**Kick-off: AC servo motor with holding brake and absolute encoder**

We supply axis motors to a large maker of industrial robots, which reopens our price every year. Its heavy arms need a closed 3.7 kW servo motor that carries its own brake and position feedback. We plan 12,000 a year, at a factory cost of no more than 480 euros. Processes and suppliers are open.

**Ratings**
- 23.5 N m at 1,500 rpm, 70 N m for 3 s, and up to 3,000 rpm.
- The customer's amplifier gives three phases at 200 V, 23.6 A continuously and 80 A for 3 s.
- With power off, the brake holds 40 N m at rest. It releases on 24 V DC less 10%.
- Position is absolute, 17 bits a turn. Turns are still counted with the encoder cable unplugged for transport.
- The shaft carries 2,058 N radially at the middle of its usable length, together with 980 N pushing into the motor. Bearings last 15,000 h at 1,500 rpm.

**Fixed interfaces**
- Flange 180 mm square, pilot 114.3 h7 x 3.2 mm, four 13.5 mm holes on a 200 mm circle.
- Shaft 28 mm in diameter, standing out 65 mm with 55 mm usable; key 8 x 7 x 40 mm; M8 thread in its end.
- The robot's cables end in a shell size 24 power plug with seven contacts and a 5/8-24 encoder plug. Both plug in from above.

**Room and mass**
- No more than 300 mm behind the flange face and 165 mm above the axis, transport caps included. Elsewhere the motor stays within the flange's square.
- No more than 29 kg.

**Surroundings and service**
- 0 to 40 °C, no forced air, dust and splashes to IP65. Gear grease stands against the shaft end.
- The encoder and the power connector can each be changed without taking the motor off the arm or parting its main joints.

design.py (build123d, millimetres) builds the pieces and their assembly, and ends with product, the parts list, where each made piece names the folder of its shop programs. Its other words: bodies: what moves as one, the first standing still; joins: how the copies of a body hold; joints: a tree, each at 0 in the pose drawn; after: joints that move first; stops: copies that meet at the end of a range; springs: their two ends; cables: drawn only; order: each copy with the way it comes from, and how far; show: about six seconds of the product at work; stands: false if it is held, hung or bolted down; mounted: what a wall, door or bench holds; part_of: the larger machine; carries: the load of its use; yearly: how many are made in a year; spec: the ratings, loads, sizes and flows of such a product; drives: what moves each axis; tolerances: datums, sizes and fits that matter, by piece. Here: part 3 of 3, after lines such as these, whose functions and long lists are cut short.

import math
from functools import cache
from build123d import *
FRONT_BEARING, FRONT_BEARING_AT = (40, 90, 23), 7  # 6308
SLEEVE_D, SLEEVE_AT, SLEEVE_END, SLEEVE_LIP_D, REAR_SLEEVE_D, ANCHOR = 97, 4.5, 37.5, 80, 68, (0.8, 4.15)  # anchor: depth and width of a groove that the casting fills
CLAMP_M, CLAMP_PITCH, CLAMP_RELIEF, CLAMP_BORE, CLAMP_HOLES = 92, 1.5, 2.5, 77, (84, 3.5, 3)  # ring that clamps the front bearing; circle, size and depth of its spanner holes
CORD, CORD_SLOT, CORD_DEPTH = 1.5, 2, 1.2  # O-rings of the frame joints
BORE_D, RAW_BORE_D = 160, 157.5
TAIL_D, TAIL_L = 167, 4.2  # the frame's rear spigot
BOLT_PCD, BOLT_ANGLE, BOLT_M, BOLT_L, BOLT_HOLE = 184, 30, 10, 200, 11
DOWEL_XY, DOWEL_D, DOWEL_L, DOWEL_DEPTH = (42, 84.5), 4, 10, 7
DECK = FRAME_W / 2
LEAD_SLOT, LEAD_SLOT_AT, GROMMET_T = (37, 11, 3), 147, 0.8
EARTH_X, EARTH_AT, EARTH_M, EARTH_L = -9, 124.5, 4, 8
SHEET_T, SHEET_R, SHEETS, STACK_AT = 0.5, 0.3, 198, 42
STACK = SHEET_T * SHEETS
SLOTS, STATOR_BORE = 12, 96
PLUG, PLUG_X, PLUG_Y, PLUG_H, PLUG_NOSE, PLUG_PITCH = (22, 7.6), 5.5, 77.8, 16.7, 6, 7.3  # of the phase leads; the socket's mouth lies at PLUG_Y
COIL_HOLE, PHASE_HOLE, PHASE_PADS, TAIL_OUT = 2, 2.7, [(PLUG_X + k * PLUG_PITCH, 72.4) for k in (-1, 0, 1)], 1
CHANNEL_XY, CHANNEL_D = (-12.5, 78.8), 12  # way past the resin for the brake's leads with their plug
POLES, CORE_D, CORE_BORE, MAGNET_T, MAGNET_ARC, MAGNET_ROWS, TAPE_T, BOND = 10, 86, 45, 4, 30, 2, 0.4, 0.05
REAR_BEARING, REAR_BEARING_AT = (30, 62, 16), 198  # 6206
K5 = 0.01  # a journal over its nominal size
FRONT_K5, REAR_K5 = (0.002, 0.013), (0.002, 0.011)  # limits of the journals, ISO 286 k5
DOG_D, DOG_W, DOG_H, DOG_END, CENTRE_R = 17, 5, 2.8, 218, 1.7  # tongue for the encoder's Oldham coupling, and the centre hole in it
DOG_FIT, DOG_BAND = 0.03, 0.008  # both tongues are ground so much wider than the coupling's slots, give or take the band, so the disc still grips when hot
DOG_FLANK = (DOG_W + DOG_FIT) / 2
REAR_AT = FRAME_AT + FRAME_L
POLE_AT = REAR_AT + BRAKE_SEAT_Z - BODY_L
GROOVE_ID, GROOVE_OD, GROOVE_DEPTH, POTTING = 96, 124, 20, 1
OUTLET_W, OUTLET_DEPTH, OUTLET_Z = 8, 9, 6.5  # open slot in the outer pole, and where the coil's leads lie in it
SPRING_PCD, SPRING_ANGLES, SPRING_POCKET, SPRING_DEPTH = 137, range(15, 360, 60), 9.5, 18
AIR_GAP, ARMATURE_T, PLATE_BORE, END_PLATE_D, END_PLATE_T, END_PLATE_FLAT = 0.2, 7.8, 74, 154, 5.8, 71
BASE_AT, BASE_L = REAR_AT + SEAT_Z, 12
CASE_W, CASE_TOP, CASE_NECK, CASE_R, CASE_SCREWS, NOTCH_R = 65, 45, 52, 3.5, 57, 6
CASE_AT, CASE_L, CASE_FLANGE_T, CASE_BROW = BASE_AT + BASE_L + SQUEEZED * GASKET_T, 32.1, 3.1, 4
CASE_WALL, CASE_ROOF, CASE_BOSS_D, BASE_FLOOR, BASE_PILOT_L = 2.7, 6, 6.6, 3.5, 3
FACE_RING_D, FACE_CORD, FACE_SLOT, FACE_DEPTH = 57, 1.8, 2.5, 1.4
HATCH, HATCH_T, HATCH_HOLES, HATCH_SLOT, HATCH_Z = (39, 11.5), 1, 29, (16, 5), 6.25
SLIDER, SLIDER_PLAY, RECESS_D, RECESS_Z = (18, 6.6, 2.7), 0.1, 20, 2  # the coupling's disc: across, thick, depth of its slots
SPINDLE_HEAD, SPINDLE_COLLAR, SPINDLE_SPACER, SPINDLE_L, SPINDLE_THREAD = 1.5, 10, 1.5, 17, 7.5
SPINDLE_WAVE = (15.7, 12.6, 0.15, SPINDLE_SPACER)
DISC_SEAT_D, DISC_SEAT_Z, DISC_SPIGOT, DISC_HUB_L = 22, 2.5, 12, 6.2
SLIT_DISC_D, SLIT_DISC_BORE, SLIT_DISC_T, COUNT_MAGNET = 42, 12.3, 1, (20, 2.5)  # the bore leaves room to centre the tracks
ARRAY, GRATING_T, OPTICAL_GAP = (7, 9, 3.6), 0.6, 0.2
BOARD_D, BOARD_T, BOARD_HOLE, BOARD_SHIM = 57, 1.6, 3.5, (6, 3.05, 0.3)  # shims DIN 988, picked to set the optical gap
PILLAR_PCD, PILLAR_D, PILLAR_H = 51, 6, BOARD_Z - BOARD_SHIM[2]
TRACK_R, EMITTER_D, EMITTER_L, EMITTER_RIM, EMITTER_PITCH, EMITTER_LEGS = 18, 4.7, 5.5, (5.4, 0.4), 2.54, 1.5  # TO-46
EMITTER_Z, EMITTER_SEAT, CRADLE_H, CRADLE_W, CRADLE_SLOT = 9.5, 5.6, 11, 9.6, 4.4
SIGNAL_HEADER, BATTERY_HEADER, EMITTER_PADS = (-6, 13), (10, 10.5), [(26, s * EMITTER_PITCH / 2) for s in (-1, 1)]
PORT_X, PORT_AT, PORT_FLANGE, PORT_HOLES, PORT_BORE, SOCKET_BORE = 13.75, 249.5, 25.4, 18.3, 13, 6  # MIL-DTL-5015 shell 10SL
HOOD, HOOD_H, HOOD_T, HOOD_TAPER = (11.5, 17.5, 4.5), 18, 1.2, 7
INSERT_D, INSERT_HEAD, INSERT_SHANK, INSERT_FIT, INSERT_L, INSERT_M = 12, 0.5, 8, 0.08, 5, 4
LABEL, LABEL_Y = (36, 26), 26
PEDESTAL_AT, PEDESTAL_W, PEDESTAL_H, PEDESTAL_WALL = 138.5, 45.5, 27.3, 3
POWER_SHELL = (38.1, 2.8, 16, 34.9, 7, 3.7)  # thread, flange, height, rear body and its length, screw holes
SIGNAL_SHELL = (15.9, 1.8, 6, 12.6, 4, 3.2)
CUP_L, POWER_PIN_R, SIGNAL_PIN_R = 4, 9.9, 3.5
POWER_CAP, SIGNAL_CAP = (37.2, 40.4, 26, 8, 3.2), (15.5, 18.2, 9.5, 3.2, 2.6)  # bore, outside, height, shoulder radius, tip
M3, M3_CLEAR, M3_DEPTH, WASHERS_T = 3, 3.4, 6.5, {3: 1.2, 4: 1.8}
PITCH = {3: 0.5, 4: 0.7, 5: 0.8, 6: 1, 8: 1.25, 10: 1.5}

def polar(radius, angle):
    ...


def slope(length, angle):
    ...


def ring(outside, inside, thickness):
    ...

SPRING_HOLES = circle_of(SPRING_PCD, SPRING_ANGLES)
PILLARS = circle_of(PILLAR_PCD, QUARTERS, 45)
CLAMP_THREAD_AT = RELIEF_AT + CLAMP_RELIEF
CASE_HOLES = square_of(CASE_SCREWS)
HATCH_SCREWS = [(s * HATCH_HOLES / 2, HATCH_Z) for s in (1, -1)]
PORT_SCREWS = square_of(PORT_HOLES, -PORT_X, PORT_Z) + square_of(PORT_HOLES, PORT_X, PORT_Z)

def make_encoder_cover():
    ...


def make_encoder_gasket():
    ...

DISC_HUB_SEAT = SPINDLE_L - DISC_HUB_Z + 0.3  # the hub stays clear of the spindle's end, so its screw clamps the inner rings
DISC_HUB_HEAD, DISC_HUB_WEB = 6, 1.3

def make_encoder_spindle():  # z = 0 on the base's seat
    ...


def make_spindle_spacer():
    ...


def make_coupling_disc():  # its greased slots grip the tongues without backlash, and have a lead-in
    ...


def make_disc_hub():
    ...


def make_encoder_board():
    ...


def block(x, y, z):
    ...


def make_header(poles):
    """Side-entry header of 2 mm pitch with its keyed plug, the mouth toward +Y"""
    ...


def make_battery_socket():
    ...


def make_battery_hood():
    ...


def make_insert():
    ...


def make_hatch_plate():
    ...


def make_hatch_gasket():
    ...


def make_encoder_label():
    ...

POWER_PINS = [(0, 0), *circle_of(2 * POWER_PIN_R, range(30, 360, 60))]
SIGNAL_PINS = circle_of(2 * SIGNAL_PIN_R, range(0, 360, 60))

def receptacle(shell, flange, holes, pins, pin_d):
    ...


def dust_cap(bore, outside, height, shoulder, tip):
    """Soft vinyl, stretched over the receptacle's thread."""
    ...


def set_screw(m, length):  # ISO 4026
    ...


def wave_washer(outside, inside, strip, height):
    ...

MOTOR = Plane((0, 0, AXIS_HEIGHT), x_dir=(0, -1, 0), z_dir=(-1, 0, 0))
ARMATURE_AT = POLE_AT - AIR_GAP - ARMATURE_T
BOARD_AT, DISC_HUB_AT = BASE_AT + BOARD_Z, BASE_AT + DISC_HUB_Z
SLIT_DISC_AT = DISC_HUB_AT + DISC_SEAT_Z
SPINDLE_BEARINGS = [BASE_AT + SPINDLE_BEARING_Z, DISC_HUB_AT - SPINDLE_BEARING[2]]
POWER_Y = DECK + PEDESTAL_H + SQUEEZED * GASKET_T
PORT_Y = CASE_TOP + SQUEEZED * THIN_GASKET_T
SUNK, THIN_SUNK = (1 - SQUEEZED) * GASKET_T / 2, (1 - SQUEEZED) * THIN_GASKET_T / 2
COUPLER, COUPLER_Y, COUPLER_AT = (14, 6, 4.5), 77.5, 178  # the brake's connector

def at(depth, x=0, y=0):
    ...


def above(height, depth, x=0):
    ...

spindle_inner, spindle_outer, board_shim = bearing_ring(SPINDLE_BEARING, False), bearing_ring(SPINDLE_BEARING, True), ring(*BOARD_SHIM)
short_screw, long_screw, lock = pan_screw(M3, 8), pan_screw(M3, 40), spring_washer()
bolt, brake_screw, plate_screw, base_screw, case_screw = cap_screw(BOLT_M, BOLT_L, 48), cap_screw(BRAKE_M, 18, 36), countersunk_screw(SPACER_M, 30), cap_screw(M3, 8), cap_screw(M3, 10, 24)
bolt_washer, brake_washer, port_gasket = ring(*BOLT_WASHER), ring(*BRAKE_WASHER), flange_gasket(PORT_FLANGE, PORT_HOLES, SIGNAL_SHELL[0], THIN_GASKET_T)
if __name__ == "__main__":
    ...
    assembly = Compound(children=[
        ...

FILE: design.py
        at(BASE_AT - SLIDER_PLAY - SLIDER[1]) * make_coupling_disc(),  # Coupling disc-1
        at(BASE_AT) * make_encoder_spindle(),  # Encoder spindle-1
        *[at(z) * spindle_inner for z in SPINDLE_BEARINGS],  # Spindle bearing inner ring
        *[at(z) * spindle_outer for z in SPINDLE_BEARINGS],  # Spindle bearing outer ring
        at(SPINDLE_BEARINGS[1] - SPINDLE_SPACER) * make_spindle_spacer(),  # Spindle spacer-1
        at(SPINDLE_BEARINGS[1] - SPINDLE_SPACER) * wave_washer(*SPINDLE_WAVE),  # Spindle wave washer-1
        at(DISC_HUB_AT) * make_disc_hub(),  # Disc hub-1
        at(SLIT_DISC_AT) * ring(SLIT_DISC_D, SLIT_DISC_BORE, SLIT_DISC_T),  # Slit disc-1
        at(SLIT_DISC_AT + SLIT_DISC_T) * ring(COUNT_MAGNET[0], DISC_SPIGOT + BOND, COUNT_MAGNET[1]),  # Counting magnet-1
        at(DISC_HUB_AT + DISC_HUB_SEAT + DISC_HUB_WEB) * base_screw,  # Hub screw-1
        *[at(BASE_AT + PILLAR_H, x, y) * board_shim for x, y in PILLARS],  # Board shim
        at(BOARD_AT) * make_encoder_board(),  # Encoder board-1
        at(BOARD_AT - ARRAY[2], TRACK_R) * block(*ARRAY),  # Photodiode array-1
        at(BOARD_AT - ARRAY[2] - GRATING_T, TRACK_R) * block(*ARRAY[:2], GRATING_T),  # Grating-1
        at(BOARD_AT + BOARD_T, *SIGNAL_HEADER) * make_header(6),  # Signal header-1
        at(BOARD_AT + BOARD_T, *BATTERY_HEADER) * make_header(2),  # Battery header-1
        *[at(BOARD_AT + BOARD_T, x, y) * short_screw for x, y in PILLARS],  # Board screw
        above(CASE_TOP - THIN_SUNK, BASE_AT + HATCH_Z) * make_hatch_gasket(),  # Hatch gasket-1
        above(PORT_Y, BASE_AT + HATCH_Z) * make_hatch_plate(),  # Hatch plate-1
        *[above(PORT_Y + HATCH_T, BASE_AT + z, x) * short_screw for x, z in HATCH_SCREWS],  # Hatch screw
        at(BASE_AT + BASE_L - SUNK) * make_encoder_gasket(),  # Encoder gasket-1
        at(CASE_AT) * make_encoder_cover(),  # Encoder cover-1
        *[at(CASE_AT + CASE_FLANGE_T, x, y) * lock for x, y in CASE_HOLES],  # Spring washer
        *[at(CASE_AT + CASE_FLANGE_T + 1, x, y) * case_screw for x, y in CASE_HOLES],  # Encoder screw

        at(CASE_AT + CASE_L) * make_insert(),  # Insert-1
        at(CASE_AT + CASE_L) * set_screw(INSERT_M, 4),  # Port plug-1
        at(CASE_AT + CASE_L - 0.3, 0, LABEL_Y) * make_encoder_label(),  # Encoder label-1
        *[above(CASE_TOP - THIN_SUNK, PORT_AT, s * PORT_X) * port_gasket for s in (-1, 1)],  # Port gasket
        above(PORT_Y, PORT_AT, -PORT_X) * receptacle(SIGNAL_SHELL, PORT_FLANGE, PORT_HOLES, SIGNAL_PINS, 1),  # Encoder receptacle-1
        above(PORT_Y + SIGNAL_SHELL[1], PORT_AT, -PORT_X) * dust_cap(*SIGNAL_CAP),  # Encoder cap-1
        above(CASE_TOP, PORT_AT, PORT_X) * make_battery_socket(),  # Battery socket-1
        above(PORT_Y, PORT_AT, PORT_X) * make_battery_hood(),  # Battery hood-1
        *[above(PORT_Y + (HOOD_T if x > 0 else SIGNAL_SHELL[1]), CASE_AT + z, x) * short_screw for x, z in PORT_SCREWS],  # Port screw
    ])


# ---------------------------------------------------------------- product

FRONT, REAR, UP = [1, 0, 0], [-1, 0, 0], [0, 0, 1]
BLACK, GLOSS_BLACK = "#1b1a1c paint", "#121213 paint"
PHASE_D, BRAKE_LEAD_D, SIGNAL_D = 3, 1.4, 0.9  # thin-walled ETFE leads


def copies(name, count, first=1):
    return [f"{name}-{k}" for k in range(first, first + count)]


def spot(x, y, depth):
    return [round(v, 3) for v in MOTOR.from_local_coords((x, y, depth))]


def cable(d, colour, *stops):
    """Each stop is a place (x, y, depth) and the way that the cable runs there."""
    return {"d": d, "finish": f"{colour} plastic", "through": [["housing", spot(*place), [-w, -u, v]] for place, (u, v, w) in stops]}


def made(folder, material, finish, **more):
    return {"folder": folder, "material": material, "finish": finish, **more}


def bought(name, material, finish, grams, **more):
    return {"bought": name, "material": material, "finish": finish, "grams": grams, **more}


def captive_screw(m, length, grams):
    thread = {"male": True, "d": m, "pitch": PITCH[m], "from": [0, 0, 0], "to": [0, 0, WASHERS_T[m] - length]}
    return bought(f"pan head screw M{m}x{length} with captive spring and plain washers", "steel", "zinc steel", grams, threads=[thread])


def put(names, side, travel):
    return {"put": [names] if isinstance(names, str) else names, "from": side, "travel": travel}


def pack(name, sheets):
    """The die stacks and bonds these sheets, and delivers them as one pack."""
    return {"group": name, "steps": [{"put": sheets[:1]}, *[put(sheet, REAR, 5) for sheet in sheets[1:]]]}


def outward(tooth):
    x, y = polar(1, 90 + 360 * tooth / SLOTS)
    return [0, round(-x, 4), round(y, 4)]


def fine_thread(male):
    return [{"male": male, "d": CLAMP_M, "pitch": CLAMP_PITCH, "from": [0, 0, CLAMP_THREAD_AT], "to": [0, 0, SLEEVE_END]}]


def journal(bearing, depth, limits):
    return {"at": [(bearing[0] + K5) / 2, 0, depth + bearing[2] / 2], "size": [round(limit - K5, 3) for limit in limits], "ra": 0.4}


def in_place(name, how):
    return {"put": [name], "in_place": how}


def service_loop(d, colour, x, y, end):
    """From a plug on the encoder board to the cover, folded so that the cover lifts off by 50."""
    z = [HEADER_Z + k * LOOP_R for k in range(5)]
    return cable(d, colour, ((x, y, z[0]), RISE), ((x, y + LOOP_R, z[1]), ASTERN), ((x, y, z[2]), FALL), ((x, LOOP_Y, z[2]), FALL),
                 ((x, LOOP_Y - LOOP_R, z[3]), ASTERN), ((x, LOOP_Y, z[4]), RISE), ((x, y, z[4]), RISE), end)


def laid(d, colour, *corners):
    """A cable from corner to corner, with a round bend at each."""
    points = [Vector(corner) for corner in corners]
    ways = [(b - a).normalized() for a, b in zip(points, points[1:])]
    stops = [(points[0], ways[0])]
    for corner, into, out in zip(points[1:], ways, ways[1:]):
        reach = slope(BEND * d, into.get_angle(out) / 2)
        stops += [(corner - into * reach, into), (corner + out * reach, out)]
    return cable(d, colour, *[(tuple(place), [round(v, 3) for v in way]) for place, way in (*stops, (points[-1], ways[-1]))])


def to_cup(cup, height):
    x, y = POWER_PINS[cup]
    return (x, height, PEDESTAL_AT - y), (x, POWER_CUP_Y, PEDESTAL_AT - y)


RISE, FALL, ASTERN = (0, 1, 0), (0, -1, 0), (0, 0, 1)
POWER_CUP_Y, SIGNAL_CUP_Y, HEADER_Z = POWER_Y - POWER_SHELL[4] - CUP_L, PORT_Y - SIGNAL_SHELL[4] - CUP_L, BOARD_AT + BOARD_T + 2.5
BEND, LOOP_R, LOOP_Y, PLUG_OUT = 3.17, 3.4, 10, 8.2  # BEND: radius by the cable's diameter
signal_cups = [((x - PORT_X, SIGNAL_CUP_Y, PORT_AT - y), RISE) for x, y in sorted(SIGNAL_PINS)]
# The leads lie in loops in the pedestal, 56 to 84 long, so the receptacle can be laid beside it with plug and earth screw in reach
PHASE_LOOPS = [(134, (3, 111, 117), (-23, 106, 137.5), *to_cup(5, 86)), (137.5, (14, 104.5, 125), (-15.5, 98.5, 118), *to_cup(4, 94.5)), (127, (-21, 90.5, 135), (-7, 96, 158), *to_cup(6, 96.5))]
lead_y, barrel_y = DECK + 3, DECK + 2.8
phase_leads = [laid(PHASE_D, colour, (x, lead_y, LEAD_SLOT_AT - PLUG[1] / 2), (x, lead_y, z), *loop) for (x, _), (z, *loop), colour in zip(PHASE_PADS, PHASE_LOOPS, ("red", "white", "blue"))]
earth_lead = laid(PHASE_D, "green", (EARTH_X + 13.4, barrel_y, EARTH_AT), (21, barrel_y, EARTH_AT), (9, 97.5, 149.5), *to_cup(3, 95))
# The brake's leads have a loop to each side of their connector, so it lifts out of the wiring pocket
BRAKE_LOOP, CHANNEL_Y = 20, 75.5
plug_x, plug_y, outlet = COUPLER[0] / 2, COUPLER_Y + COUPLER[2] / 2, POLE_AT + OUTLET_Z
coil_leads = [laid(BRAKE_LEAD_D, "yellow", (0, GROOVE_OD / 2 - 0.5, outlet + s), (0, COUPLER_Y, outlet + s), (BRAKE_LOOP + s, COUPLER_Y, outlet + s),
                   (BRAKE_LOOP + s, COUPLER_Y, COUPLER_AT - s), (plug_x, plug_y, COUPLER_AT - s)) for s in (0.72, -0.72)]
brake_leads = [laid(BRAKE_LEAD_D, "yellow", (-plug_x, plug_y, COUPLER_AT + s), (-BRAKE_LOOP - s, CHANNEL_Y, COUPLER_AT + s), (CHANNEL_XY[0] - s, CHANNEL_Y, REAR_AT),
                    (CHANNEL_XY[0] - s, CHANNEL_Y, LEAD_SLOT_AT), (CHANNEL_XY[0] - s, height, LEAD_SLOT_AT), *way)
               for s, height, way in ((-1.5, 101, to_cup(1, 99.5)), (1.5, 90, ((-12.5, 92.5, 141), *to_cup(0, 102))))]
signal_leads = [service_loop(SIGNAL_D, colour, SIGNAL_HEADER[0] - 5 + 2 * k, SIGNAL_HEADER[1] + PLUG_OUT, cup)
                for k, (cup, colour) in enumerate(zip(signal_cups, ("white", "blue", "brown", "orange", "black", "red")))]
battery_leads = [service_loop(SIGNAL_D, colour, BATTERY_HEADER[0] + s, BATTERY_HEADER[1] + PLUG_OUT, ((PORT_X + s, CASE_TOP - CASE_ROOF - 2, PORT_AT), RISE))
                 for s, colour in ((1, "orange"), (-1, "brown"))]
emitter_leads = [laid(SIGNAL_D, colour, (TRACK_R, y, BASE_AT + EMITTER_Z - EMITTER_LEGS), (TRACK_R, y, BASE_AT + BASE_FLOOR + 1.2), (x, y, BASE_AT + BASE_FLOOR + 1.2), (x, y, BOARD_AT))
                 for (x, y), colour in zip(EMITTER_PADS, ("black", "red"))]

star_sheets, yoke_sheets, rotor_sheets = (copies(f"{name} lamination", SHEETS) for name in ("Stator", "Yoke", "Rotor"))
formers, coils, separators, magnets = copies("Coil former", SLOTS), copies("Stator coil", SLOTS), copies("Phase separator", SLOTS // 2), copies("Magnet", POLES * MAGNET_ROWS)
SPINDLE_UNIT = "shielded deep-groove ball bearing 688-2Z, 8 x 16 x 5"
FRONT_UNIT, REAR_UNIT = "sealed deep-groove ball bearing 6308-2RS, 40 x 90 x 23", "sealed deep-groove ball bearing 6206-2RS, 30 x 62 x 16"

product = {
    "name": "AC servo motor 3.7 kW with brake and absolute encoder",
    "yearly": 12000,
    "pieces": {
        "Flange": made("flange", "aluminium A380", BLACK),
        "Frame": made("frame", "aluminium 6063-T6", BLACK),
        "Rear housing": made("rear_housing", "aluminium A380", GLOSS_BLACK),
        "Front sleeve": made("front_sleeve", "mild steel S235", "steel", threads=fine_thread(False)),
        "Rear sleeve": made("rear_sleeve", "mild steel S235", "steel"),
        "Clamp ring": made("clamp_ring", "mild steel S235", "blackened steel", threads=fine_thread(True)),
        "Stator lamination": made("stator_lamination", "electrical steel M400-50A", "steel"),
        "Yoke lamination": made("yoke_lamination", "electrical steel M400-50A", "steel"),
        "Coil former": made("coil_former", "PBT-GF30 V0", "#d9d2bd plastic"),
        "Phase separator": made("phase_separator", "PET", "white plastic", flexible=True),
        "Stator coil": made("stator_coil", "copper", "copper", flexible=True),  # 7 m of soft enamelled wire: it bends as it is wound, and is rigid once cast in
        "Connection ring": made("connection_ring", "FR4", "green plastic"),
        "Shaft": made("shaft", "steel C45", "bright steel"),
        "Rotor lamination": made("rotor_lamination", "electrical steel M400-50A", "steel"),
        "Balance plate": made("balance_plate", "stainless steel 304", "stainless steel"),
        "Brake body": made("brake_body", "mild steel S235", "zinc steel"),
        "Brake armature": made("brake_armature", "mild steel S235", "blackened steel"),
        "Brake end plate": made("brake_end_plate", "mild steel S235", "blackened steel"),
        "Brake disc": made("brake_disc", "stainless steel 304", "stainless steel"),
        "Brake hub": made("brake_hub", "steel C45", "blackened steel"),
        "Brake spacer": made("brake_spacer", "free-cutting steel 11SMnPb30", "steel"),
        "Brake spring": made("brake_spring", "spring steel", "blackened steel"),
        "Pedestal": made("pedestal", "aluminium A380", BLACK),
        "Power gasket": made("power_gasket", "rubber NBR", "black rubber"),
        "Wiring cover": made("wiring_cover", "steel DC01", GLOSS_BLACK),
        "Wiring gasket": made("wiring_gasket", "rubber NBR", "black rubber"),
        "Encoder base": made("encoder_base", "aluminium A380", GLOSS_BLACK),
        "Encoder cover": made("encoder_cover", "aluminium A380", BLACK),
        "Encoder gasket": made("encoder_gasket", "rubber NBR", "black rubber"),
        "Hatch plate": made("hatch_plate", "steel DC01", GLOSS_BLACK),
        "Hatch gasket": made("hatch_gasket", "silicone", "#8a3324 rubber"),
        "Encoder spindle": made("encoder_spindle", "stainless steel 303", "stainless steel"),
        "Spindle spacer": made("spindle_spacer", "stainless steel 303", "stainless steel"),
        "Disc hub": made("disc_hub", "aluminium 6061-T6", "aluminium"),
        "Encoder board": made("encoder_board", "FR4", "green plastic"),
        "Battery hood": made("battery_hood", "PBT-GF30 V0", "black plastic"),
        "Insert": made("insert", "brass C360", "nickel"),
        "Name plate": made("name_plate", "PET", "#dcdde0 plastic"),
        "Encoder label": made("encoder_label", "PET", "white plastic"),
        "Magnet": bought(f"neodymium arc magnet N42SH, R47 x R43 x {STACK / MAGNET_ROWS}, {MAGNET_ARC} degrees", "neodymium", "nickel", 34.4),
        "Magnet tape": bought("resin-impregnated glass banding tape, 0.2 x 20", "glass cloth tape", "#c9b98a plastic", 19.8),
        "Front bearing inner ring": bought(FRONT_UNIT, "bearing steel 100Cr6", "bright steel", 210),
        "Front bearing outer ring": bought(FRONT_UNIT, "bearing steel 100Cr6", "bright steel", 425),
        "Rear bearing inner ring": bought(REAR_UNIT, "bearing steel 100Cr6", "bright steel", 65),
        "Rear bearing outer ring": bought(REAR_UNIT, "bearing steel 100Cr6", "bright steel", 135),
        "Wave washer": bought("wave spring washer for bearing 6206, 61.6 x 52.3 x 0.7, 120 N", "spring steel", "bright steel", 4.6),
        "Bearing shim": bought("shim ring DIN 988 40 x 50 x 0.3", "spring steel", "bright steel", 1.7),
        "Spindle bearing inner ring": bought(SPINDLE_UNIT, "bearing steel 100Cr6", "bright steel", 1.2),
        "Spindle bearing outer ring": bought(SPINDLE_UNIT, "bearing steel 100Cr6", "bright steel", 2.6),
        "Spindle wave washer": bought("wave spring washer for bearing 688, 15.7 x 12.6 x 0.15, 10 N", "spring steel", "bright steel", 0.1),
        "Coupling disc": bought("torque disc for Oldham couplings, 18 x 6.6, slots 5, PEEK, free of backlash", "PEEK", "#b9a684 plastic", 1.6),
        "Board shim": bought("shim ring DIN 988 3 x 6 x 0.3", "spring steel", "bright steel", 0.05),
        "Front resin": bought("epoxy casting resin, class F, over the front coil ends", "epoxy resin", "black plastic", 50),
        "Rear resin": bought("epoxy casting resin, class F, over the rear coil ends and the ring", "epoxy resin", "black plastic", 145),
        "Power socket": bought("keyed 3-pole board socket, pitch 7.3, 500 V 40 A", "PA6", "black plastic", 3),
        "Power plug": bought("keyed 3-pole crimp plug with friction lock, pitch 7.3, 500 V 40 A", "PA6", "black plastic", 7),
        "Shaft circlip": bought("shaft circlip DIN 471 40 x 1.75, groove 37.5 x 1.85", "spring steel", "blackened spring steel", 6),
        "Hub circlip": bought("shaft circlip DIN 471 36 x 1.75, groove 34 x 1.85", "spring steel", "blackened spring steel", 5),
        "Lip seal": bought("rotary shaft seal 40 x 62 x 7, type AS, fkm", "rubber FKM", "#5a3526 rubber", 27),
        "Front O-ring": {"bought": f"ORING {BORE_D - 2 * CORD_DEPTH:g}x{CORD}"},
        "Rear O-ring": {"bought": f"ORING {TAIL_D - 2 * CORD_DEPTH:g}x{CORD}"},
        "Encoder O-ring": {"bought": f"ORING {FACE_RING_D - FACE_CORD:g}x{FACE_CORD}"},
        "Output key": bought("parallel key DIN6885 A 8 x 7 x 40, steel C45", "steel C45", "bright steel", 17),
        "Brake key": bought("parallel key DIN6885 A 10 x 8 x 18, steel C45", "steel C45", "bright steel", 10),
        "Brake coil": bought("self-bonded magnet coil 24 V DC 29 W, 710 turns of 0.53 enamelled copper wire", "copper", "copper", 500),  # wound to order by a coil winder
        "Potting resin": bought("epoxy potting resin", "epoxy resin", "black plastic", 9),
        "Brake lining": bought("asbestos-free friction lining ring 124 x 98 x 1.5, static friction 0.35 or more", "phenolic friction material", "#5b4a3a plastic", 13),
        "Brake connector": bought("keyed 2-pole in-line connector, plug and socket, 100 V 2 A", "PA6", "white plastic", 1),
        "Power receptacle": bought("circular box receptacle MS3102 24-10P, 7 pins, 500 V 46 A", "aluminium", "black paint", 60),
        "Encoder receptacle": bought("circular encoder receptacle, 6 pins, 50 V 3 A, on the flange of shell 10SL", "aluminium", "black paint", 8),
        "Power cap": bought("soft vinyl dust cap 37.2 x 24", "soft vinyl rubber", "black plastic", 7),
        "Encoder cap": bought("soft vinyl dust cap 15.5 x 8", "soft vinyl rubber", "black plastic", 1),
        "Port gasket": bought("flange gasket for shell 10SL, 25.4 x 0.5", "rubber NBR", "black rubber", 0.3),
        "Grommet": bought("grommet strip 0.8 thick, EPDM, cut to length", "rubber EPDM", "black rubber", 0.9),
        "Earth terminal": bought("crimp ring terminal M4, bare, 2.6-6.6 mm2", "copper, tinned", "tin", 1.5),
        "Slit disc": bought("glass encoder code disc 42 x 12.3 x 1, absolute, 17 bit", "glass", "clear", 3.2),  # disc and grating are etched to order; their tracks are left off
        "Counting magnet": bought("ferrite ring magnet 20 x 12 x 2.5, magnetised across", "ferrite", "dark grey plastic", 2.5),
        "Infrared emitter": bought("collimated infrared LED 850 nm, TO-46, 1.5 V 20 mA", "steel", "nickel", 0.5),
        "Photodiode array": bought("photodiode array for optical encoders, 7 x 9", "ceramic", "dark grey plastic", 0.6),
        "Grating": bought("glass encoder reticle 7 x 9 x 0.6", "glass", "clear", 0.1),
        "Signal header": bought("JST PH side-entry header with keyed plug, 6 poles, 2 A", "PA6", "white plastic", 0.6),
        "Battery header": bought("JST PH side-entry header with keyed plug, 2 poles, 2 A", "PA6", "white plastic", 0.3),
        "Battery socket": bought("keyed 2-pole panel socket for the backup battery, 2 A", "PA6", "white plastic", 0.6),
        **{name: {"bought": f"ISO2338 {DOWEL_D}x{DOWEL_L}"} for name in ("Dowel", "Guide pin", "Brake dowel")},
        "Main bolt": {"bought": f"ISO4762 M{BOLT_M}x{BOLT_L}", "finish": "#77777c steel"},
        "Main bolt washer": bought("serrated safety washer for M10, 10.5 x 16 x 1", "spring steel", "zinc steel", 0.9),  # it bites through the paint
        "Brake screw": {"bought": "ISO4762 M6x18", "finish": "blackened steel"},
        "Sealing washer": bought("bonded sealing washer for M6, 6.7 x 11 x 1", "steel", "blackened steel", 0.5),
        "End plate screw": {"bought": "ISO10642 M5x30"},
        "Earth screw": captive_screw(EARTH_M, EARTH_L, 1.9),
        "Base screw": {"bought": "ISO4762 M3x8"},
        "Encoder screw": {"bought": "ISO4762 M3x10", "finish": "zinc steel"},
        "Spring washer": bought("spring lock washer M3, DIN 7980, square section, 3.1 x 5.6 x 1", "spring steel", "zinc steel", 0.1),
        "Hub screw": {"bought": "ISO4762 M3x8"},
        "Port plug": {"bought": "ISO4026 M4x4", "finish": "#8e1c1c paint"},  # closes the leak test port; red lacquer seals its thread
        "Pedestal screw": captive_screw(M3, 40, 2.7),
        **{name: captive_screw(M3, 8, 1) for name in ("Cover screw", "Board screw", "Hatch screw", "Port screw")},
    },
    "bodies": {
        "housing": ["Flange-1"],
        # The brake disc turns with the rotor but floats along its hexagon, and the coupling disc slides on its tongues
        "rotor": ["Shaft-1", "Output key-1", *rotor_sheets, *copies("Balance plate", 2), *magnets, "Magnet tape-1", "Front bearing inner ring-1", "Bearing shim-1", "Shaft circlip-1",
                  "Rear bearing inner ring-1", "Brake key-1", "Brake hub-1", "Hub circlip-1", "Brake disc-1", *copies("Brake lining", 2),
                  "Coupling disc-1", "Encoder spindle-1", *copies("Spindle bearing inner ring", 2), "Spindle spacer-1", "Disc hub-1", "Slit disc-1", "Counting magnet-1", "Hub screw-1"],
        "armature": ["Brake armature-1"],
    },
    # The clamp ring, and every screw that has no lock washer, is set with thread-locking compound, which is not listed
    "joins": [
        ["Flange-1", "Front sleeve-1", "overmould"], ["Rear housing-1", "Rear sleeve-1", "overmould"],
        *[[a, b, "glue"] for stack in (star_sheets, yoke_sheets, rotor_sheets) for a, b in zip(stack, stack[1:])],  # bonded in the die
        [yoke_sheets[0], "Frame-1", "press"], [yoke_sheets[SHEETS // 2], "Frame-1", "glue"],
        [star_sheets[SHEETS // 2], yoke_sheets[SHEETS // 2], "press"],
        # The resin holds formers, coils and separators along the whole stack
        *[[name, star_sheets[SHEETS // 2], "glue"] for name in formers], *[[name, "Front resin-1", "glue"] for name in separators],
        ["Front resin-1", yoke_sheets[0], "glue"], ["Rear resin-1", yoke_sheets[-1], "glue"],
        *[[name, "Connection ring-1", "solder"] for name in (*coils, "Power socket-1")],
        ["Power plug-1", "Power socket-1", "press"],  # pushed in by hand; its contacts and friction lock hold it
        [rotor_sheets[SHEETS // 2], "Shaft-1", "glue"],
        *[[name, rotor_sheets[(2 * (k // POLES) + 1) * SHEETS // (2 * MAGNET_ROWS)], "glue"] for k, name in enumerate(magnets)],
        ["Magnet tape-1", magnets[0], "glue"],
        *[[name, "Shaft-1", "press"] for name in (*copies("Balance plate", 2), "Front bearing inner ring-1", "Rear bearing inner ring-1", "Output key-1", "Brake key-1")],
        ["Shaft circlip-1", "Shaft-1", "snap"], ["Hub circlip-1", "Shaft-1", "snap"],  # sprung into their grooves with pliers
        ["Lip seal-1", "Flange-1", "press"], ["Dowel-1", "Flange-1", "press"], ["Dowel-2", "Frame-1", "press"],
        ["Guide pin-1", "Frame-1", "press"], ["Brake dowel-1", "Brake body-1", "press"],  # seal and pins are oversize as sold, drawn at their nominal size
        ["Pedestal-1", "Frame-1", "glue"],  # liquid gasket on unpainted faces: it seals, and leaves the metal contact that earths the pedestal
        ["Grommet-1", "Frame-1", "glue"],
        *[[name, "Brake disc-1", "glue"] for name in copies("Brake lining", 2)],
        ["Potting resin-1", "Brake body-1", "glue"], ["Brake coil-1", "Potting resin-1", "glue"],
        *[[name, "Encoder base-1", "glue"] for name in copies("Spindle bearing outer ring", 2)],  # it sets while the wave washer preloads them
        ["Slit disc-1", "Disc hub-1", "glue"], ["Counting magnet-1", "Disc hub-1", "glue"], ["Infrared emitter-1", "Encoder base-1", "glue"],
        *[[name, "Encoder board-1", "solder"] for name in ("Photodiode array-1", "Signal header-1", "Battery header-1")],
        ["Grating-1", "Photodiode array-1", "glue"],
        ["Insert-1", "Encoder cover-1", "press"], ["Battery socket-1", "Encoder cover-1", "glue"],
        ["Power cap-1", "Power receptacle-1", "press"], ["Encoder cap-1", "Encoder receptacle-1", "press"],  # stretched on by hand for shipping
        ["Name plate-1", "Frame-1", "glue"], ["Encoder label-1", "Encoder cover-1", "glue"],
    ],
    "joints": [
        {"name": "brake", "type": "slide", "on": "housing", "moves": "armature", "at": spot(0, 0, ARMATURE_AT), "axis": REAR, "range": [0, AIR_GAP]},
        {"name": "shaft", "type": "hinge", "on": "housing", "moves": "rotor", "at": spot(0, 0, 0), "axis": FRONT, "after": {"brake": AIR_GAP}},
    ],
    "stops": [{"joint": "brake", "at": 0, "between": ["Brake armature-1", "Brake lining-2"]}, {"joint": "brake", "at": AIR_GAP, "between": ["Brake armature-1", "Brake body-1"]}],
    "springs": [{"copy": name, "from": ["armature", spot(x, y, POLE_AT - AIR_GAP)], "to": ["housing", spot(x, y, POLE_AT + SPRING_DEPTH)]}
                for name, (x, y) in zip(copies("Brake spring", len(SPRING_HOLES)), SPRING_HOLES)],
    # 54 turns in series link 0.103 Wb a phase: 1.0 N m an ampere hot, and 197 V between lines at 3000 rpm cold, 195 V hot under rated load.
    # Six springs of 340 N on two faces at R55.7 hold 80 N m, and 43 N m if the linings' friction falls to 0.19.
    # At 130 C and 21.6 V the brake coil pulls 2,900 N over the new gap, against 2,040 N; the disc is changed at a gap of 0.3. The coil is no axis and has no entry of its own
    "drives": [{"joint": "shaft", "by": ["Stator coil-1", "Magnet-1"], "rated": 23.5, "peak": 70, "speed": 18000, "brake": True}],
    # All rails come from the robot's controller, which fuses them and whose stop circuit cuts the first two:
    #   servo amplifier, 200 V, 3 phases, 23.6 A (80 A for 3 s, which pins, plug and leads bear): power receptacle, three leads of 3.5 mm2, plug and socket, connection ring, coils in star; earth lead to its own screw
    #   brake output, 24 V DC, 1.2 A: power receptacle, two leads of 0.5 mm2, connector in the wiring pocket, brake coil
    #   encoder supply, 5 V, 0.1 A, backup battery, 3 V, 15 uA, and the RS-485 pair: encoder receptacle, six leads, signal header
    #   battery for transport, 3 V: socket under the hood, two leads, battery header; the board feeds the emitter with 20 mA by two leads
    "cables": [*phase_leads, earth_lead, *coil_leads, *brake_leads, *signal_leads, *battery_leads, *emitter_leads],
    "order": [
        pack("star", star_sheets), pack("yoke", yoke_sheets), pack("rotor core", rotor_sheets),
        # Each former is spun on the winder's arbor, with all round it open, and then slides onto its tooth from outside.
        *[{"group": f"spool {k + 1}", "steps": [{"put": [formers[k]]}, in_place(coils[k], "wound")]} for k in range(SLOTS)],
        {"group": "ring", "steps": [{"put": ["Connection ring-1"]}, put("Power socket-1", FRONT, 20)]},
        {"group": "stator", "steps": [
            {"put": ["@star"]}, *[put(f"@spool {k + 1}", outward(k), 25) for k in range(SLOTS)], put("@yoke", FRONT, 120), put(separators, REAR, 140),
            put("@ring", REAR, 20), in_place("Front resin-1", "poured"), in_place("Rear resin-1", "poured")]},
        # The stator drops into the hot frame with its groove on the pin, and both go through the oven that cures the epoxy.
        {"group": "wound frame", "steps": [
            {"put": ["Frame-1"]}, put("Guide pin-1", UP, 15), put("@stator", REAR, 155), put("Dowel-2", REAR, 15), put("Rear O-ring-1", REAR, 10),
            # The receptacle comes with its leads, plug and earth terminal on. It lies beside the pedestal until these are in, and the brake's leads are laid through the channel.
            put("Grommet-1", UP, 15), put("Pedestal-1", UP, 10), put("Earth terminal-1", UP, 30), put("Earth screw-1", UP, 40), put("Power plug-1", UP, 50),
            put("Power gasket-1", UP, 5), put("Power receptacle-1", UP, 15), put(copies("Pedestal screw", 4), UP, 60)]},
        {"group": "rotor", "steps": [
            {"put": ["Shaft-1"]}, put("Balance plate-1", REAR, 185), put("@rotor core", REAR, 180),
            put(magnets[:POLES], REAR, 180), put(magnets[POLES:], REAR, 130), put("Balance plate-2", REAR, 85), in_place("Magnet tape-1", "wound"),
            put("Brake key-1", UP, 40), put("Brake hub-1", REAR, 65), put("Hub circlip-1", REAR, 40)]},
        # The bonded disc is ground to thickness, and stands centred on an arbor in the body's bore while the end plate is screwed down.
        {"group": "disc", "steps": [{"put": ["Brake disc-1"]}, put("Brake lining-1", FRONT, 5), put("Brake lining-2", REAR, 5)]},
        {"group": "brake", "steps": [
            {"put": ["Brake body-1"]}, put("Brake dowel-1", REAR, 15), put("Brake coil-1", FRONT, 25), in_place("Potting resin-1", "poured"), put(copies("Brake spring", 6), FRONT, 25),
            put(copies("Brake spacer", 3), FRONT, 5), put("Brake armature-1", FRONT, 15), put("@disc", FRONT, 10), put("Brake end plate-1", FRONT, 5),
            put(copies("End plate screw", 3), FRONT, 35)]},
        # The wave washer sticks in its sleeve with grease. The brake is fed with 24 V while this end goes on, so its disc finds the hexagon.
        {"group": "rear end", "steps": [
            {"put": ["Rear sleeve-1"]}, put("Rear housing-1", REAR, 60), put("Wave washer-1", FRONT, 60), put("@brake", FRONT, 55),
            put(copies("Sealing washer", 3), REAR, 15), put(copies("Brake screw", 3), REAR, 30)]},
        # The encoder is built as a unit. With the spindle turning, the disc is pushed until its tracks run true within 3 um, and its adhesive is cured by light.
        # The board is shimmed to the optical gap, and shifted on its screws for the best signal.
        {"group": "board", "steps": [{"put": ["Encoder board-1"]}, put("Photodiode array-1", FRONT, 5), put("Grating-1", FRONT, 5), put(["Signal header-1", "Battery header-1"], REAR, 5)]},
        {"group": "encoder", "steps": [
            {"put": ["Encoder base-1"]}, put(["Spindle bearing inner ring-1", "Spindle bearing outer ring-1"], REAR, 25), put("Encoder spindle-1", FRONT, 25),
            put(["Spindle spacer-1", "Spindle wave washer-1"], REAR, 20), put(["Spindle bearing inner ring-2", "Spindle bearing outer ring-2"], REAR, 20),
            put("Infrared emitter-1", REAR, 20), put("Disc hub-1", REAR, 15), put("Hub screw-1", REAR, 20), put("Slit disc-1", REAR, 15), put("Counting magnet-1", REAR, 10),
            put(copies("Board shim", 4), REAR, 5), put("@board", REAR, 10), put(copies("Board screw", 4), REAR, 15)]},
        {"group": "encoder cover", "steps": [
            {"put": ["Encoder cover-1"]}, put("Insert-1", REAR, 10), put("Battery socket-1", UP, 15), put(copies("Port gasket", 2), UP, 15),
            put(["Encoder receptacle-1", "Battery hood-1"], UP, 15), put(copies("Port screw", 8), UP, 25)]},
        # Flange and rear housing are cast round their sleeves.
        {"put": ["Front sleeve-1"]}, put("Flange-1", FRONT, 30), put(["Front bearing inner ring-1", "Front bearing outer ring-1"], REAR, 35), put("Clamp ring-1", REAR, 10),
        put("@rotor", REAR, 110), put("Bearing shim-1", FRONT, 80), put("Shaft circlip-1", FRONT, 80), put("Lip seal-1", FRONT, 75),
        put(["Rear bearing inner ring-1", "Rear bearing outer ring-1"], REAR, 25), put("Front O-ring-1", REAR, 215), put("Dowel-1", REAR, 15),
        put("@wound frame", REAR, 220), put("@rear end", REAR, 75), put(copies("Main bolt washer", 4), REAR, 25), put(copies("Main bolt", 4), REAR, 220),
        put("Brake connector-1", UP, 20), put("Wiring gasket-1", UP, 5), put("Wiring cover-1", UP, 5), put(copies("Cover screw", 4), UP, 10),
        # The angle between the encoder's zero and the poles is measured and stored once the unit is on.
        put("Coupling disc-1", REAR, 15), put("Encoder O-ring-1", REAR, 20), put("@encoder", REAR, 20), put(copies("Base screw", 3), REAR, 35),
        put("Hatch gasket-1", UP, 5), put("Hatch plate-1", UP, 5), put(copies("Hatch screw", 2), UP, 10),
        put("Encoder gasket-1", REAR, 25), put("@encoder cover", REAR, 25), put(copies("Spring washer", 4), REAR, 35), put(copies("Encoder screw", 4), REAR, 45),
        put("Port plug-1", REAR, 10), put("Output key-1", UP, 10), put("Name plate-1", UP, 5), put("Encoder label-1", REAR, 5), put(["Power cap-1", "Encoder cap-1"], UP, 25),
    ],
    "show": [{"move": {"brake": AIR_GAP}, "seconds": 0.5}, {"move": {"shaft": 1080}, "seconds": 2.5}, {"move": {"shaft": 720}, "seconds": 1},
             {"move": {"shaft": 810}, "seconds": 0.6}, {"move": {"shaft": 0}, "seconds": 1.6}, {"move": {"brake": 0}, "seconds": 0.5}],
    "carries": [{"on": ["Shaft-1"], "newtons": 2058}, {"on": ["Shaft-1"], "newtons": 980, "way": REAR}],
    "tolerances": {"Shaft": {"features": [journal(FRONT_BEARING, FRONT_BEARING_AT, FRONT_K5), journal(REAR_BEARING, REAR_BEARING_AT, REAR_K5),
                                          {"at": [DOG_D / 4, DOG_FLANK, DOG_END - DOG_H / 2], "place": DOG_BAND}]},  # a tongue's flank is measured from its other flank
                   "Encoder spindle": {"features": [{"at": [-DOG_FLANK, 0, -DOG_H / 2], "place": DOG_BAND}]}},
    "stands": False, "mounted": ["Flange-1"], "part_of": "industrial robot arm",
    "spec": {"size": [333, 180, 239], "grams": 26400, "volts": 200, "watts": 3700,
             "mates": [["Flange-1", "PCD 200"]], "loads": [{"joint": "shaft", "newton_metres": 70}]},
}
